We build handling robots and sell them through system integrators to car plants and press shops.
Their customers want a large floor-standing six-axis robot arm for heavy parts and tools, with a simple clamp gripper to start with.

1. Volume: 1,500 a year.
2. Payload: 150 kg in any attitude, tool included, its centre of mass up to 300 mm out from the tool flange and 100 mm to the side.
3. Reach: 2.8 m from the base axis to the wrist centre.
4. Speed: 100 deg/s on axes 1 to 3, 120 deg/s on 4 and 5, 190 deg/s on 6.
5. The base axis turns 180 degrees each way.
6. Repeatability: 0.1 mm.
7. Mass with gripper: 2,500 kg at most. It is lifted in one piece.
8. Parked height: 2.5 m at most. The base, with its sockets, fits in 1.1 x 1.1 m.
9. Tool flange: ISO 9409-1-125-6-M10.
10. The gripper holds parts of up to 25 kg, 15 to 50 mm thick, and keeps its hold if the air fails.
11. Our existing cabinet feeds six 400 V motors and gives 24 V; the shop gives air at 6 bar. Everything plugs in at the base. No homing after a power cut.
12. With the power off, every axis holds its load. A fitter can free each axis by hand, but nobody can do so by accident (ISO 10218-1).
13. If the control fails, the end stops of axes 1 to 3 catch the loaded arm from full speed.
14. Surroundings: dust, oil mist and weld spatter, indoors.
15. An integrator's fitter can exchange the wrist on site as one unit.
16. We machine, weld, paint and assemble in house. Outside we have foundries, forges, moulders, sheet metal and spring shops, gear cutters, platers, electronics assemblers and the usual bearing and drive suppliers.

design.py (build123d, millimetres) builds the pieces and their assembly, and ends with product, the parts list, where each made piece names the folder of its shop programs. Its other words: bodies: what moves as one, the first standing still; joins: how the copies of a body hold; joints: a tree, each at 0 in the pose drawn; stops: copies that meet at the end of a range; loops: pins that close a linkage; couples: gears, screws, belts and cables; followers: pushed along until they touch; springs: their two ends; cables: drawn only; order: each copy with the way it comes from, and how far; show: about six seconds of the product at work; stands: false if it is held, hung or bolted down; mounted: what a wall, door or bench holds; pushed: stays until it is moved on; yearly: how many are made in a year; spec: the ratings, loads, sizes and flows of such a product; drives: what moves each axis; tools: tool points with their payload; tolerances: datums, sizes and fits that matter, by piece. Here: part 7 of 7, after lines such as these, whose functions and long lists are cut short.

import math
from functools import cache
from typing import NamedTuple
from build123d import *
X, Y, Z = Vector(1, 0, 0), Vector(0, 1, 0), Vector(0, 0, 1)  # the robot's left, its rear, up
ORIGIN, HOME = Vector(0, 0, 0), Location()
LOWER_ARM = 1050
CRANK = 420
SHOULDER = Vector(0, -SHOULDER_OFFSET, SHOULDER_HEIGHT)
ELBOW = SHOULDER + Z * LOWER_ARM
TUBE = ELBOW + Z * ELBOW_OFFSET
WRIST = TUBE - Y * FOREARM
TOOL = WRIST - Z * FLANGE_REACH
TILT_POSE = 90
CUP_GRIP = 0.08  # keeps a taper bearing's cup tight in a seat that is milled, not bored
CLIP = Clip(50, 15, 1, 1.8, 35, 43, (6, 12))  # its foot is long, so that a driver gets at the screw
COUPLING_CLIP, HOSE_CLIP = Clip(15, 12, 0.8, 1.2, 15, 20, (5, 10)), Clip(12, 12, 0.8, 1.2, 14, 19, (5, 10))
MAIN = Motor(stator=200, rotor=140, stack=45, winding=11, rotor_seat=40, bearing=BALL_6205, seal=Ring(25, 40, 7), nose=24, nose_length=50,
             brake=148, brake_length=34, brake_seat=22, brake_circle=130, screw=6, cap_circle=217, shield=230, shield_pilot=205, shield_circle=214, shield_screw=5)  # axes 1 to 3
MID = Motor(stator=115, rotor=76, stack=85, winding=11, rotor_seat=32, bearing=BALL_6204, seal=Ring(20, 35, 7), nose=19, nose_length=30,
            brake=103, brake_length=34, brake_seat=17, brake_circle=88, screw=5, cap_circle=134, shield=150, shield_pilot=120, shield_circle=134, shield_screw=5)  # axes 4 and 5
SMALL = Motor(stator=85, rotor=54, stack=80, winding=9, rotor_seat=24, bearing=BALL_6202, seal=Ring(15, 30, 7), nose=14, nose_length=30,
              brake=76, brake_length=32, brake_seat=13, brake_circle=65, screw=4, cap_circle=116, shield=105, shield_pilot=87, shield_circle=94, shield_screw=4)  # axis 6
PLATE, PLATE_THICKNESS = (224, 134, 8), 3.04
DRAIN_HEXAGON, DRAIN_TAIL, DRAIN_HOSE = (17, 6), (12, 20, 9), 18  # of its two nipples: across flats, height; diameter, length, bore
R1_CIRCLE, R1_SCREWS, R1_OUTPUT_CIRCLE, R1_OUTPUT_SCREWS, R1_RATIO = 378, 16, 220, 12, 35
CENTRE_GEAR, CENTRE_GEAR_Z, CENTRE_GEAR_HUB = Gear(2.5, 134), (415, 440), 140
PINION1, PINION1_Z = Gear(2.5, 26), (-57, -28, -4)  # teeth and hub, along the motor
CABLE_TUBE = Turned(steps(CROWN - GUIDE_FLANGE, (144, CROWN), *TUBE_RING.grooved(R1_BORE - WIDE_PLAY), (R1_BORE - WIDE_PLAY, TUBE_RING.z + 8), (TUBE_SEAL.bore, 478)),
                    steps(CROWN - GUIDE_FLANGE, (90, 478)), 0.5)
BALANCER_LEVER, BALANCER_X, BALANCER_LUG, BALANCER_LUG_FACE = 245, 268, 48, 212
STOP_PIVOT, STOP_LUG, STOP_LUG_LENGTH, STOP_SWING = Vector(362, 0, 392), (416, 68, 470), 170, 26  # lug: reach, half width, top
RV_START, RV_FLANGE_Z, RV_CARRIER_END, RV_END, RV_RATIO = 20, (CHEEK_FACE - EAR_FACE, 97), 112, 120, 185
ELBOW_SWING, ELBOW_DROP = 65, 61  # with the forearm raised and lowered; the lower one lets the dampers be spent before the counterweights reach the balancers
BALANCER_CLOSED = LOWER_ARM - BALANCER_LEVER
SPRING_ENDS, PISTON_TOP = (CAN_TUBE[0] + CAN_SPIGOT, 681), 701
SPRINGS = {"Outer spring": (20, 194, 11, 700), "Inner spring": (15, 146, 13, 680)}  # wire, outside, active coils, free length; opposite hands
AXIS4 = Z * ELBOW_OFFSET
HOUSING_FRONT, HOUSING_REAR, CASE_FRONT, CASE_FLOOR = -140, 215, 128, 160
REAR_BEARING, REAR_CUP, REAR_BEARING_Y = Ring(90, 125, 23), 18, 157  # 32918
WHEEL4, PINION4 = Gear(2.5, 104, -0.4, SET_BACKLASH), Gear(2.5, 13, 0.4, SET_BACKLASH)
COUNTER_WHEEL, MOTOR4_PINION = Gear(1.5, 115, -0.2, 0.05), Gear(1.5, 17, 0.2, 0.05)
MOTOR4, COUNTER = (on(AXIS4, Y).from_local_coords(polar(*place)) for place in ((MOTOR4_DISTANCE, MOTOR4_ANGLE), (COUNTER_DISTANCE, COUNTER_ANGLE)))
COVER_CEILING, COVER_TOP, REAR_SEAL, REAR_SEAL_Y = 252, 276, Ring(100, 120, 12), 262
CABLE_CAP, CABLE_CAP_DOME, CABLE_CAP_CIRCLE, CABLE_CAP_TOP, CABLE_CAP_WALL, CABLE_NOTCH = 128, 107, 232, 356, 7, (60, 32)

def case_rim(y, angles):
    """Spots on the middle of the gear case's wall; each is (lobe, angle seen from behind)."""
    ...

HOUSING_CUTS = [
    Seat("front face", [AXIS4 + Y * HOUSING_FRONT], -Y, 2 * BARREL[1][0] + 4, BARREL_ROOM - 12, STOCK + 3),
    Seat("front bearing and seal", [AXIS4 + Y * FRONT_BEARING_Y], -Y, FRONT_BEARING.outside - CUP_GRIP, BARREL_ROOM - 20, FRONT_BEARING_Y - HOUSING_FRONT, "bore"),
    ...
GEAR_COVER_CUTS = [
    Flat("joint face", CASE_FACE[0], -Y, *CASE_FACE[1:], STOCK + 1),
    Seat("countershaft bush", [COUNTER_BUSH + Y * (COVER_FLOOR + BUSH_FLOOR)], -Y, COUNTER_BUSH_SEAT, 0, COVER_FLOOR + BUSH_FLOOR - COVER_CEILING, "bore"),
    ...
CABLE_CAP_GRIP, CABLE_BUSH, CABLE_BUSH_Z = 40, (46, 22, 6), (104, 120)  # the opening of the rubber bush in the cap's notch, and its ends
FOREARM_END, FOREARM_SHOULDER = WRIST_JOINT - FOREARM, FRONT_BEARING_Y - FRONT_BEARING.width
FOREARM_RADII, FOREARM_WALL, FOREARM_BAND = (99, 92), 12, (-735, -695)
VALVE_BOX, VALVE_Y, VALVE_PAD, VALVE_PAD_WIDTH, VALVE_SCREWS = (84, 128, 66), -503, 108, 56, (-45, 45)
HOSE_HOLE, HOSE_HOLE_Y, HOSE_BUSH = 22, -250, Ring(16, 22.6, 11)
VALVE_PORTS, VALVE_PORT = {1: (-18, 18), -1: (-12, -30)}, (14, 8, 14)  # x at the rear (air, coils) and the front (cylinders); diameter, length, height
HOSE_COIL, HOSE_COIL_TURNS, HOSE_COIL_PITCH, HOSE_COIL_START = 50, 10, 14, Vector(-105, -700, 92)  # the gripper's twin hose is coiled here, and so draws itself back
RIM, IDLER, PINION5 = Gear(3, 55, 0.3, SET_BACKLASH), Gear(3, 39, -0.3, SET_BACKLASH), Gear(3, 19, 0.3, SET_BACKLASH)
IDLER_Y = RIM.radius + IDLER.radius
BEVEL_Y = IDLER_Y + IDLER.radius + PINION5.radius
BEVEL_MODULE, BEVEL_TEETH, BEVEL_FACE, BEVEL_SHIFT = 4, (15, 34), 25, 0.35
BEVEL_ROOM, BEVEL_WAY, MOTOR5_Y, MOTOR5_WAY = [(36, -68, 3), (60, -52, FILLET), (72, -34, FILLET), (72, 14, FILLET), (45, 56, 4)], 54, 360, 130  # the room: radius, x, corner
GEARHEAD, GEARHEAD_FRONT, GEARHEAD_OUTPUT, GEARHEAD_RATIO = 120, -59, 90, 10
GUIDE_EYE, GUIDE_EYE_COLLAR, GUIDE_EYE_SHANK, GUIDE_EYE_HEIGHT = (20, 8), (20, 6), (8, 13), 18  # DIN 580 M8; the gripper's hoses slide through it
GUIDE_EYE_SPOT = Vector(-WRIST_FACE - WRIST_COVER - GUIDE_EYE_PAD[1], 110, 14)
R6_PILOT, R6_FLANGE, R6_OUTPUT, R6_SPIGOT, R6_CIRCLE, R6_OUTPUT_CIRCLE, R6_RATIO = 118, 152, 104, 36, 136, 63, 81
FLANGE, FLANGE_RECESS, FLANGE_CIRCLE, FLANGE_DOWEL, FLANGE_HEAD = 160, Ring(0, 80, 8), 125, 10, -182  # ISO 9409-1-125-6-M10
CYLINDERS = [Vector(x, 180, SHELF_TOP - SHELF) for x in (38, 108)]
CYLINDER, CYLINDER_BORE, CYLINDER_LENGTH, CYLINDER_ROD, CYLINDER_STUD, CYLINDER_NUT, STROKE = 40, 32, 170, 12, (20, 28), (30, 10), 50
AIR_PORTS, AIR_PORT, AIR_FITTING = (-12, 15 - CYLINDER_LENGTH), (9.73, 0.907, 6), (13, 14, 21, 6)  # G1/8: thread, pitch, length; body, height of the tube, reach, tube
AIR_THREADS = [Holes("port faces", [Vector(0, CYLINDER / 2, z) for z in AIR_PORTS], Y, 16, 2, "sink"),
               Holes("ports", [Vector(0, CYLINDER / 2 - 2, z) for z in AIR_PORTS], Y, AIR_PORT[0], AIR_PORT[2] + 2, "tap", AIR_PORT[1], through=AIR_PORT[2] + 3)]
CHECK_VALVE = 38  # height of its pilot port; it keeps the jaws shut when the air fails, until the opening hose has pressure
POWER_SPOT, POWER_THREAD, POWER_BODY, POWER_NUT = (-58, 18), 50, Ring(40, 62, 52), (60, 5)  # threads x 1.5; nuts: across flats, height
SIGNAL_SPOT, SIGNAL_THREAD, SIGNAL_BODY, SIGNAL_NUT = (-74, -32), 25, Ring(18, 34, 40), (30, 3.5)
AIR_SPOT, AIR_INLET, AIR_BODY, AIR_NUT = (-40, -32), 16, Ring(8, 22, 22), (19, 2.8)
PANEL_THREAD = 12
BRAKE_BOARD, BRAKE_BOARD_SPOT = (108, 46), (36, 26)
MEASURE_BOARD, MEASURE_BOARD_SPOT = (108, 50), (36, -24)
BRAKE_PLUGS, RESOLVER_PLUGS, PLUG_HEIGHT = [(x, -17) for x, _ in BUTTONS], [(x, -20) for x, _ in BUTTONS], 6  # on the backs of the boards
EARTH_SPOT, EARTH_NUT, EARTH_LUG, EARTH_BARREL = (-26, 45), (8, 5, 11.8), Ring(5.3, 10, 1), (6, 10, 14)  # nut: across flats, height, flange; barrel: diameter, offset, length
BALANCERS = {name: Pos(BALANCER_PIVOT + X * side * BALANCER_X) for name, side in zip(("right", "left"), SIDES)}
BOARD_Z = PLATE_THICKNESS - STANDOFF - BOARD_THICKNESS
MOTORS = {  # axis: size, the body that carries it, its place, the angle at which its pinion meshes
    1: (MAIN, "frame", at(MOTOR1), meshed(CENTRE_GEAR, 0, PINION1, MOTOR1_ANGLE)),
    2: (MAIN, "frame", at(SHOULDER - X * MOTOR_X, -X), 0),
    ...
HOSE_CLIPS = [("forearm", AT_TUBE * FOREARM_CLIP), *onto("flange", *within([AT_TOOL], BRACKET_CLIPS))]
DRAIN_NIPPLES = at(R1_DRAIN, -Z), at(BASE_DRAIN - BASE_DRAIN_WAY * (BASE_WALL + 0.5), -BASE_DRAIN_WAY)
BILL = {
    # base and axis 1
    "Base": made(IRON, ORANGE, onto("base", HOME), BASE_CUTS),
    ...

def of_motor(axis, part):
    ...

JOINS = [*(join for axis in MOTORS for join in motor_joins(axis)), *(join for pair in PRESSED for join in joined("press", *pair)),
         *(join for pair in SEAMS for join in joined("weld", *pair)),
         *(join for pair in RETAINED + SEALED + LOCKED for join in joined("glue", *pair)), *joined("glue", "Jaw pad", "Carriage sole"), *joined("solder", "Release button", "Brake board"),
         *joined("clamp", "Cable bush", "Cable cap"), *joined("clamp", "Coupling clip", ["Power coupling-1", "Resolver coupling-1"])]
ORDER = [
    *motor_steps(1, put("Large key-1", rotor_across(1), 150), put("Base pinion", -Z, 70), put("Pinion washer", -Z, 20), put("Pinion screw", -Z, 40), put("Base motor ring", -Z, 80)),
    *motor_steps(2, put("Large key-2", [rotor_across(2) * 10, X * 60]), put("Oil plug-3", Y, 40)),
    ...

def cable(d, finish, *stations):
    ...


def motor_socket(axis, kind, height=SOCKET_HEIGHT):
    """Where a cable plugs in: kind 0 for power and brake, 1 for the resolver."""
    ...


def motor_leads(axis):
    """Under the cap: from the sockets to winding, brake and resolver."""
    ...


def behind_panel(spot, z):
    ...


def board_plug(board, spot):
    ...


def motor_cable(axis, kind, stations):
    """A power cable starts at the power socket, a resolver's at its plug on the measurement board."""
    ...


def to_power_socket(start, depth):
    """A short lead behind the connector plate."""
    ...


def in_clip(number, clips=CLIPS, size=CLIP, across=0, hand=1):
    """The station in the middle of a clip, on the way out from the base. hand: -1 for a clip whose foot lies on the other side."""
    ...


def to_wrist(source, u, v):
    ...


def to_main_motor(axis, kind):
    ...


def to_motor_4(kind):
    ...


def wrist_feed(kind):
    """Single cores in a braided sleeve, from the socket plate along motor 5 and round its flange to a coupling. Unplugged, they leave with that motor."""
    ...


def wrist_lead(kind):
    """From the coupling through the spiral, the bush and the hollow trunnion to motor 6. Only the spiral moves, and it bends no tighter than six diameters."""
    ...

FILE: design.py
def valve_port(end, number):
    return "forearm", TUBE + Vector(VALVE_PORTS[end][number], VALVE_Y + end * (VALVE_BOX[1] / 2 + VALVE_PORT[1]), VALVE_PAD + VALVE_PORT[2]), -Y


def to_valve(source, u, v):
    hole = TUBE + Vector(5 if v > 0 else -2.5, HOSE_HOLE_Y, FOREARM_RADII[0] - 6)
    return [*to_wrist(source, u, v), ("forearm", hole + Vector(0, 30, -70), (0, -1, 1)), ("forearm", hole, Z), ("forearm", hole + Vector(0, -70, 34), (0, -1, -0.1)),
            valve_port(1, v > 0)]


def hose_coil(kind):
    """Four stations a turn."""
    spokes = [X.rotate(Axis.Y, 90 * k) for k in range(1, 4 * HOSE_COIL_TURNS - 2)]
    return [("forearm", TUBE + HOSE_COIL_START + spoke * HOSE_COIL / 2 - Y * HOSE_COIL_PITCH * (k / 4 + kind / 2), Y.cross(spoke) - Y * HOSE_COIL_PITCH / math.pi / HOSE_COIL)
            for k, spoke in enumerate(spokes)]


def gripper_hoses(kind):
    """From the valve to the first cylinder, and on to the second. Between the clips on forearm and bracket the coil pays out up to 550 through the eye on the wrist, and keeps the hose taut."""
    lane, reach = Vector(0, 0, 6 * kind - 3), X * AIR_FITTING[2]
    first, second = (TOOL + spot + AIR_THREADS[1].spots[kind] + Y * AIR_FITTING[1] for spot in CYLINDERS)
    clamped = [in_clip(number, HOSE_CLIPS, HOSE_CLIP, 3 - 6 * kind, hand) for number, hand in enumerate((1, -1, -1), 1)]
    loop = [("flange", TOOL + Vector(-70, 0, -392), (-1, 0.3, 0)), ("flange", TOOL + Vector(-190, 40, -470), (0, 0.4, -1)),
            ("flange", TOOL + Vector(-110, 120, -500), (0.6, 0.3, 1))] if kind else [
        ("flange", TOOL + Vector(10, -48, -405), (1, -0.4, -0.4)), ("flange", TOOL + Vector(76, -40, -400), (1, 1, 0.3)), ("flange", TOOL + Vector(84, 90, -330), (-0.7, 0.5, 0.6))]
    return [cable(6, HOSE, valve_port(-1, kind), clamped[0], *hose_coil(kind), ("forearm", TUBE + Vector(-138, -920, 72) + lane, (-0.1, -1, -0.1)),
                  ("forearm", WRIST + GUIDE_EYE_SPOT - X * GUIDE_EYE_HEIGHT + lane, (0, -1, -0.2)), ("forearm", WRIST + Vector(-172, -20, -80) + Y * lane.Z, (0, -0.4, -1)),
                  ("flange", TOOL + Vector(-120, -14, -48) + Y * lane.Z, (1, -0.1, -1)), *clamped[1:], *loop,
                  ("flange", first + Vector(-70, -30, -50), (0.1, 0.4, 1)), ("flange", first - reach, X)),
            cable(6, HOSE, ("flange", first + reach, X), ("flange", second - reach, X))]


def drain_hose():
    top, bottom = (Plane(nipple).from_local_coords(Z * DRAIN_HEXAGON[1]) for nipple in DRAIN_NIPPLES)
    return cable(DRAIN_HOSE, BLACK, ("base", top, -Z), ("base", top - Z * 40, -Z), ("base", Vector(top.X, 170, bottom.Z + 25), (0, 1, -0.3)), ("base", bottom, Y))


def pilot_hose():
    """From the last tee of the opening hose to the check valve."""
    tee, valve = (TOOL + spot + port for spot, port in zip(CYLINDERS[::-1], AIR_THREADS[1].spots[::-1]))
    return cable(6, HOSE, ("flange", tee + Vector(AIR_FITTING[2], AIR_FITTING[1], 0), X), ("flange", tee + Vector(45, 45, 45), (-0.2, 0.5, 1)),
                 ("flange", valve + Vector(40, 85, -15), (-1, 0, 0.4)), ("flange", valve + Y * CHECK_VALVE, -Y))


BLACK, GREY, EARTH, HOSE = "black rubber", "dark grey plastic", "green-yellow plastic", "#aab0a4 plastic"
CABLE_TUBE_TOP, TRUNK_Y = CABLE_TUBE.outside[-1][1], -18
LANES = {4: ((-16.5, -5.5), (-16.5, 5.5)), 5: ((5.5, -5.5), (5.5, 5.5)), 6: ((-5.5, -5.5), (-5.5, 5.5))}  # places in the trunk: power, resolver
POWER_D, RESOLVER_D, WRIST_LEAD_D = {MAIN: 12, MID: 10, SMALL: 10}, 6, (6.5, 6)
SOURCES = (behind_panel(POWER_SPOT, PLATE_THICKNESS - PANEL_THREAD), behind_panel(MEASURE_BOARD_SPOT, BOARD_Z - 80))
SHOULDER_LOOP = [("frame", Vector(0, -90, 532), (0, -1, -0.1)), in_clip(2), ("frame", Vector(-10, -310, 494), -Y), ("frame", Vector(-24, -392, 570), Z),
                 ("lower arm", SHOULDER + Vector(-14, -60, -40), (0, 0.3, 1)), in_clip(3), in_clip(4)]
ARM_TRUNK = [("upper arm", ELBOW + Vector(0, -14, -60), (0, 0.1, 1))]

ELBOW_TRUNK = [("upper arm", ELBOW + Vector(0, 90, 42), Y), ("upper arm", ELBOW + Vector(0, 240, 46), Y),
               ("upper arm", ELBOW + Vector(0, COVER_TOP + CABLE_NOTCH[1] / 2, sum(CABLE_BUSH_Z) / 2), Z),
               ("upper arm", ELBOW + Vector(0, COVER_TOP + 42, 186), Z), ("upper arm", TUBE + Y * (COVER_TOP + 2), -Y), ("forearm", TUBE + Y * (FOREARM_SHOULDER - 20), -Y)]
CABLES = [
    *(motor_cable(axis, kind, to_main_motor(axis, kind)) for axis in (1, 2, 3) for kind in (0, 1)),
    *(motor_cable(4, kind, to_motor_4(kind)) for kind in (0, 1)),
    *(motor_cable(axis, kind, [*to_wrist(SOURCES[kind], *LANES[axis][kind]), motor_socket(axis, kind)]) for axis in (5, 6) for kind in (0, 1)),
    *(cable(d, BLACK, *route(kind)) for route in (wrist_feed, wrist_lead) for kind, d in enumerate(WRIST_LEAD_D)),
    *(lead for axis in MOTORS for lead in motor_leads(axis)),
    cable(CLIP.bundle, BLACK, *SHOULDER_LOOP),  # the corrugated hose round the arm's cables
    cable(10, BLACK, *to_valve(behind_panel(AIR_SPOT, PLATE_THICKNESS - PANEL_THREAD), 16.5, -5.5)),
    cable(5, BLACK, *to_valve(behind_panel(SIGNAL_SPOT, PLATE_THICKNESS - PANEL_THREAD), 16.5, 5.5)),
    *(hose for kind in (0, 1) for hose in gripper_hoses(kind)), pilot_hose(), drain_hose(),
    *(cable(6, GREY, behind_panel(socket_spot, PLATE_THICKNESS - PANEL_THREAD), ("base", behind_panel((-38, socket_spot[1]), -52)[1], Y),
            ("base", behind_panel((board[0] - 44, board[1]), BOARD_Z)[1], X))
      for socket_spot, board in zip((POWER_SPOT, SIGNAL_SPOT), (BRAKE_BOARD_SPOT, MEASURE_BOARD_SPOT))),
    *(cable(3, GREY, *to_power_socket(board_plug(BRAKE_BOARD_SPOT, spot), 44)) for spot in BRAKE_PLUGS),  # spliced there to the motor cables' brake pairs
    cable(4, EARTH, *to_power_socket(behind_panel((EARTH_SPOT[0], EARTH_SPOT[1] - EARTH_BARREL[1]), -EARTH_BARREL[2]), 18))]

# ============================================================ motion


def hinge(name, carrier, moves, point, axis, span=None, **more):
    return {"name": name, "type": "hinge", "on": carrier, "moves": moves, "at": list(point), "axis": list(axis), **({"range": list(span)} if span else {}), **more}


def slide(name, carrier, moves, point, axis, span):
    return {**hinge(name, carrier, moves, point, axis, span), "type": "slide"}


def geared(follows, drive, ratio, between, **more):
    return {"follows": follows, "drive": drive, "ratio": ratio, "between": [name if name[-1].isdigit() else f"{name}-1" for name in between], **more}


def drive(axis, rated, peak, speed):
    return {"joint": f"axis {axis}", "by": of_motor(axis, "stator") + of_motor(axis, "rotor"), "rated": rated, "peak": peak, "speed": speed, "brake": True}


def doweled(cuts, register):
    """The pin holes of the gear case are held within a zone, from its joint face and a bore round axis 4."""
    holes = next(cut for cut in cuts if cut.name == "dowels")
    return {"datums": [list(CASE_DATUM), list(register)],
            "features": [{"at": list(spot - holes.way * holes.depth / 2), "size": "H7", "position": CASE_POSITION} for spot in holes.spots]}


CASE_DATUM, CASE_POSITION = case_rim(HOUSING_REAR, [(0, 10)])[0], 0.05
TOLERANCES = {"Upper arm housing": doweled(HOUSING_CUTS, AXIS4 + Vector(REAR_BEARING.outside - CUP_GRIP, 2 * REAR_BEARING_Y + REAR_CUP, 0) / 2),
              "Gear cover": doweled(GEAR_COVER_CUTS, AXIS4 + Vector(REAR_SEAL.outside / 2, REAR_SEAL_Y, 0))}
AXIS2_RANGE, AXIS3_RANGE = (-70, 85), (-28, 110)  # the controller also keeps axis 3 between 65 degrees behind axis 2 and 61 ahead of it
BALANCER_STROKE = math.sqrt(LOWER_ARM ** 2 + BALANCER_LEVER ** 2 - 2 * LOWER_ARM * BALANCER_LEVER * math.cos(math.radians(AXIS2_RANGE[1]))) - BALANCER_CLOSED
JOINTS = [
    hinge("axis 1", "base", "frame", ORIGIN, Z, (-180, 180)),
    hinge("axis 2", "frame", "lower arm", SHOULDER, X, AXIS2_RANGE),
    hinge("axis 3", "frame", "crank", SHOULDER, X, AXIS3_RANGE),
    hinge("elbow", "lower arm", "upper arm", ELBOW, X, (-ELBOW_SWING, ELBOW_DROP)),  # it has no drive of its own
    hinge("rod pin", "crank", "rod", SHOULDER + Y * CRANK, X),
    hinge("axis 4", "upper arm", "forearm", TUBE, Y, (-300, 300)),
    hinge("axis 5", "forearm", "tilt", WRIST, X, (-120 - TILT_POSE, 120 - TILT_POSE)),
    hinge("axis 6", "tilt", "flange", TOOL, Z, (-300, 300)),
    slide("jaw", "flange", "jaw", TOOL + CYLINDERS[0], -Z, (0, STROKE)),
    hinge("stop pin", "frame", "stop pin", STOP_PIVOT, X, (-STOP_SWING, STOP_SWING)),
    hinge("centre gear", "frame", "centre gear", ORIGIN, Z),
    hinge("countershaft", "upper arm", "countershaft", ELBOW + COUNTER, Y),
    hinge("idler", "forearm", "idler", WRIST + Y * IDLER_Y, X),
    hinge("bevel shaft", "forearm", "bevel shaft", WRIST + Y * BEVEL_Y, X),
    hinge("gearhead", "forearm", "gearhead", WRIST + Y * MOTOR5_Y, Y),
    *(hinge(f"rotor {axis}", body, f"rotor {axis}", place.position, way) for (axis, (_, body, place, _)), way in zip(MOTORS.items(), (Z, X, X, Y, Y, Z))),
    *(hinge(f"{name} balancer pivot", "frame", f"{name} balancer rod", place.position, X) for name, place in BALANCERS.items()),
    *(slide(f"{name} balancer", f"{name} balancer rod", f"{name} balancer housing", place.position, Z, (0, math.ceil(BALANCER_STROKE))) for name, place in BALANCERS.items())]
BODIES = {body: [f"{name}-{k}" for name, (_, placed) in BILL.items() for k, (carrier, _) in enumerate(placed, 1) if carrier == body]
          for body in ["base", *(joint["moves"] for joint in JOINTS)]}

product = {
    "name": "Six-axis industrial robot with parallel link, 2.8 m, 150 kg",
    "yearly": 1500,
    "pieces": {name: entry if "bought" in entry else {"folder": name.lower().replace(" ", "_"), **entry} for name, (entry, _) in BILL.items()},
    "bodies": BODIES,
    "joins": JOINS,
    "joints": JOINTS,
    "loops": [{"between": ["rod", "upper arm"], "at": list(ELBOW + Y * CRANK), "axis": list(X)},
              *({"between": [f"{name} balancer housing", "lower arm"], "at": list(place.position + Z * BALANCER_CLOSED), "axis": list(X)} for name, place in BALANCERS.items())],
    "couples": [
        geared("centre gear", "axis 1", R1_RATIO, ("Centre gear", "Base reducer output"), unit=True),
        geared("rotor 1", "centre gear", -CENTRE_GEAR.teeth / PINION1.teeth, ("Base pinion", "Centre gear")),
        geared("rotor 2", "axis 2", RV_RATIO, ("Shoulder reducer input-1", "Shoulder reducer carrier-1"), unit=True),
        geared("rotor 3", "axis 3", RV_RATIO, ("Shoulder reducer input-2", "Shoulder reducer carrier-2"), unit=True),
        geared("countershaft", "axis 4", -WHEEL4.teeth / PINION4.teeth, ("Countershaft", "Roll wheel")),
        geared("rotor 4", "countershaft", -COUNTER_WHEEL.teeth / MOTOR4_PINION.teeth, ("Roll pinion", "Counter wheel")),
        geared("idler", "axis 5", -RIM.teeth / IDLER.teeth, ("Idler", "Tilt gear")),
        geared("bevel shaft", "idler", -IDLER.teeth / PINION5.teeth, ("Bevel shaft", "Idler")),
        geared("gearhead", "bevel shaft", BEVEL_TEETH[1] / BEVEL_TEETH[0], ("Bevel pinion", "Bevel wheel")),
        geared("rotor 5", "gearhead", GEARHEAD_RATIO, ("Gearhead sun", "Gearhead output"), unit=True),
        geared("rotor 6", "axis 6", R6_RATIO, ("Wrist reducer input", "Wrist reducer output"), unit=True)],
    "stops": [{"joint": "elbow", "at": -ELBOW_SWING, "between": ["Upper arm housing-1", "Elbow buffer-1"]},
              {"joint": "elbow", "at": ELBOW_DROP, "between": ["Counterweight-1", "Counterweight damper-3"]}],
    "followers": [{"joint": "stop pin", "between": ["Stop pin-1", "Base-1"], "pushed": True}],
    "springs": [{"copy": f"{spring}-{number}", "from": [f"{name} balancer housing", list(place.position + Z * SPRING_ENDS[0])],
                 "to": [f"{name} balancer rod", list(place.position + Z * SPRING_ENDS[1])]}
                for spring in SPRINGS for number, (name, place) in enumerate(BALANCERS.items(), 1)],
    "drives": [drive(1, 3100, 7800, 100), drive(2, 3700, 11000, 100), drive(3, 3700, 11000, 100), drive(4, 820, 1600, 120), drive(5, 800, 1600, 120), drive(6, 490, 1200, 190),
               {"joint": "jaw", "by": ["Air cylinder-1", "Piston rod-1"], "rated": 960, "peak": 960, "speed": 200}],  # the two cylinders push side by side, with 480 N each
    "tools": [{"on": "Tool flange-1", "at": list(TOOL), "payload_kg": 150}],
    # Rails. The cabinet holds the rectifier, the six drives and the two-channel stop circuit, whose contactors cut the drives and the brakes' 24 V.
    #   Motors: 0 to 400 V three-phase with earth, from the drives through the power socket; each has a cable of its own:
    #     axes 1 to 3, 14 A (41 A for a second), 4 x 2.5 mm2; axes 4 and 5, 8 A (16 A peak), and axis 6, 4 A (10 A peak), 4 x 1 mm2.
    #     The socket's earth pin is wired with 6 mm2 to a stud on the connector plate, whose paint is masked there and under its screws.
    #     Motors 1 to 5 are earthed through their metal sockets, motor 6 by a screw in the tilt housing.
    #   Brakes: 24 V, 4.5 A in all, from the brake contactor through the power socket to the brake board, and on a pair in each motor's power cable.
    #     A button on the board releases one brake from a service supply. Both feeds have a 6.3 A fuse on the board.
    #     With the cabinet dead, a battery case of 24 V, 2 A h is plugged into the power socket and gives the service supply.
    #     A 30 V suppressor across each coil lets its current die at once, so that the brake is on within about 50 ms.
    #   Resolvers and thermistors: 2.2 V, 5 kHz, and 5 V, from the measurement board, which takes 24 V, 0.06 A and its serial line from the signal socket;
    #     each has a screened cable of its own. The board has a 0.5 A fuse; its cell keeps the turn counts, through a diode and a resistor.
    #   Gripper valve: 24 V, 0.13 A, from a controller output through the signal socket; its pressure switch answers on the same cable.
    #   Air: 6 bar, from the inlet to the valve, and by two hoses to the cylinders; the check valve holds both closing chambers.
    "cables": CABLES,
    "order": ORDER,
    "show": [
        {"move": {"axis 1": -35, "axis 2": 45, "axis 3": 25, "axis 5": -25}, "seconds": 1.3},
        {"move": {"jaw": STROKE}, "seconds": 0.4},
        {"move": {"axis 1": 15, "axis 2": -25, "axis 3": -10, "axis 5": -30, "axis 6": 90}, "seconds": 1.3},
        {"move": {"axis 1": 70, "axis 2": 25, "axis 3": 10, "axis 4": 150, "axis 5": -70, "axis 6": 180}, "seconds": 1.5},
        {"move": {"jaw": 0}, "seconds": 0.4},
        {"move": {f"axis {axis}": 0 for axis in MOTORS}, "seconds": 1.5}],
    "tolerances": TOLERANCES,
    "stands": False,
    "mounted": ["Base-1"],
    "spec": {"grams": 2160000 + 20000,
             "mates": [["Tool flange-1", f"PCD {FLANGE_CIRCLE}"]]}}
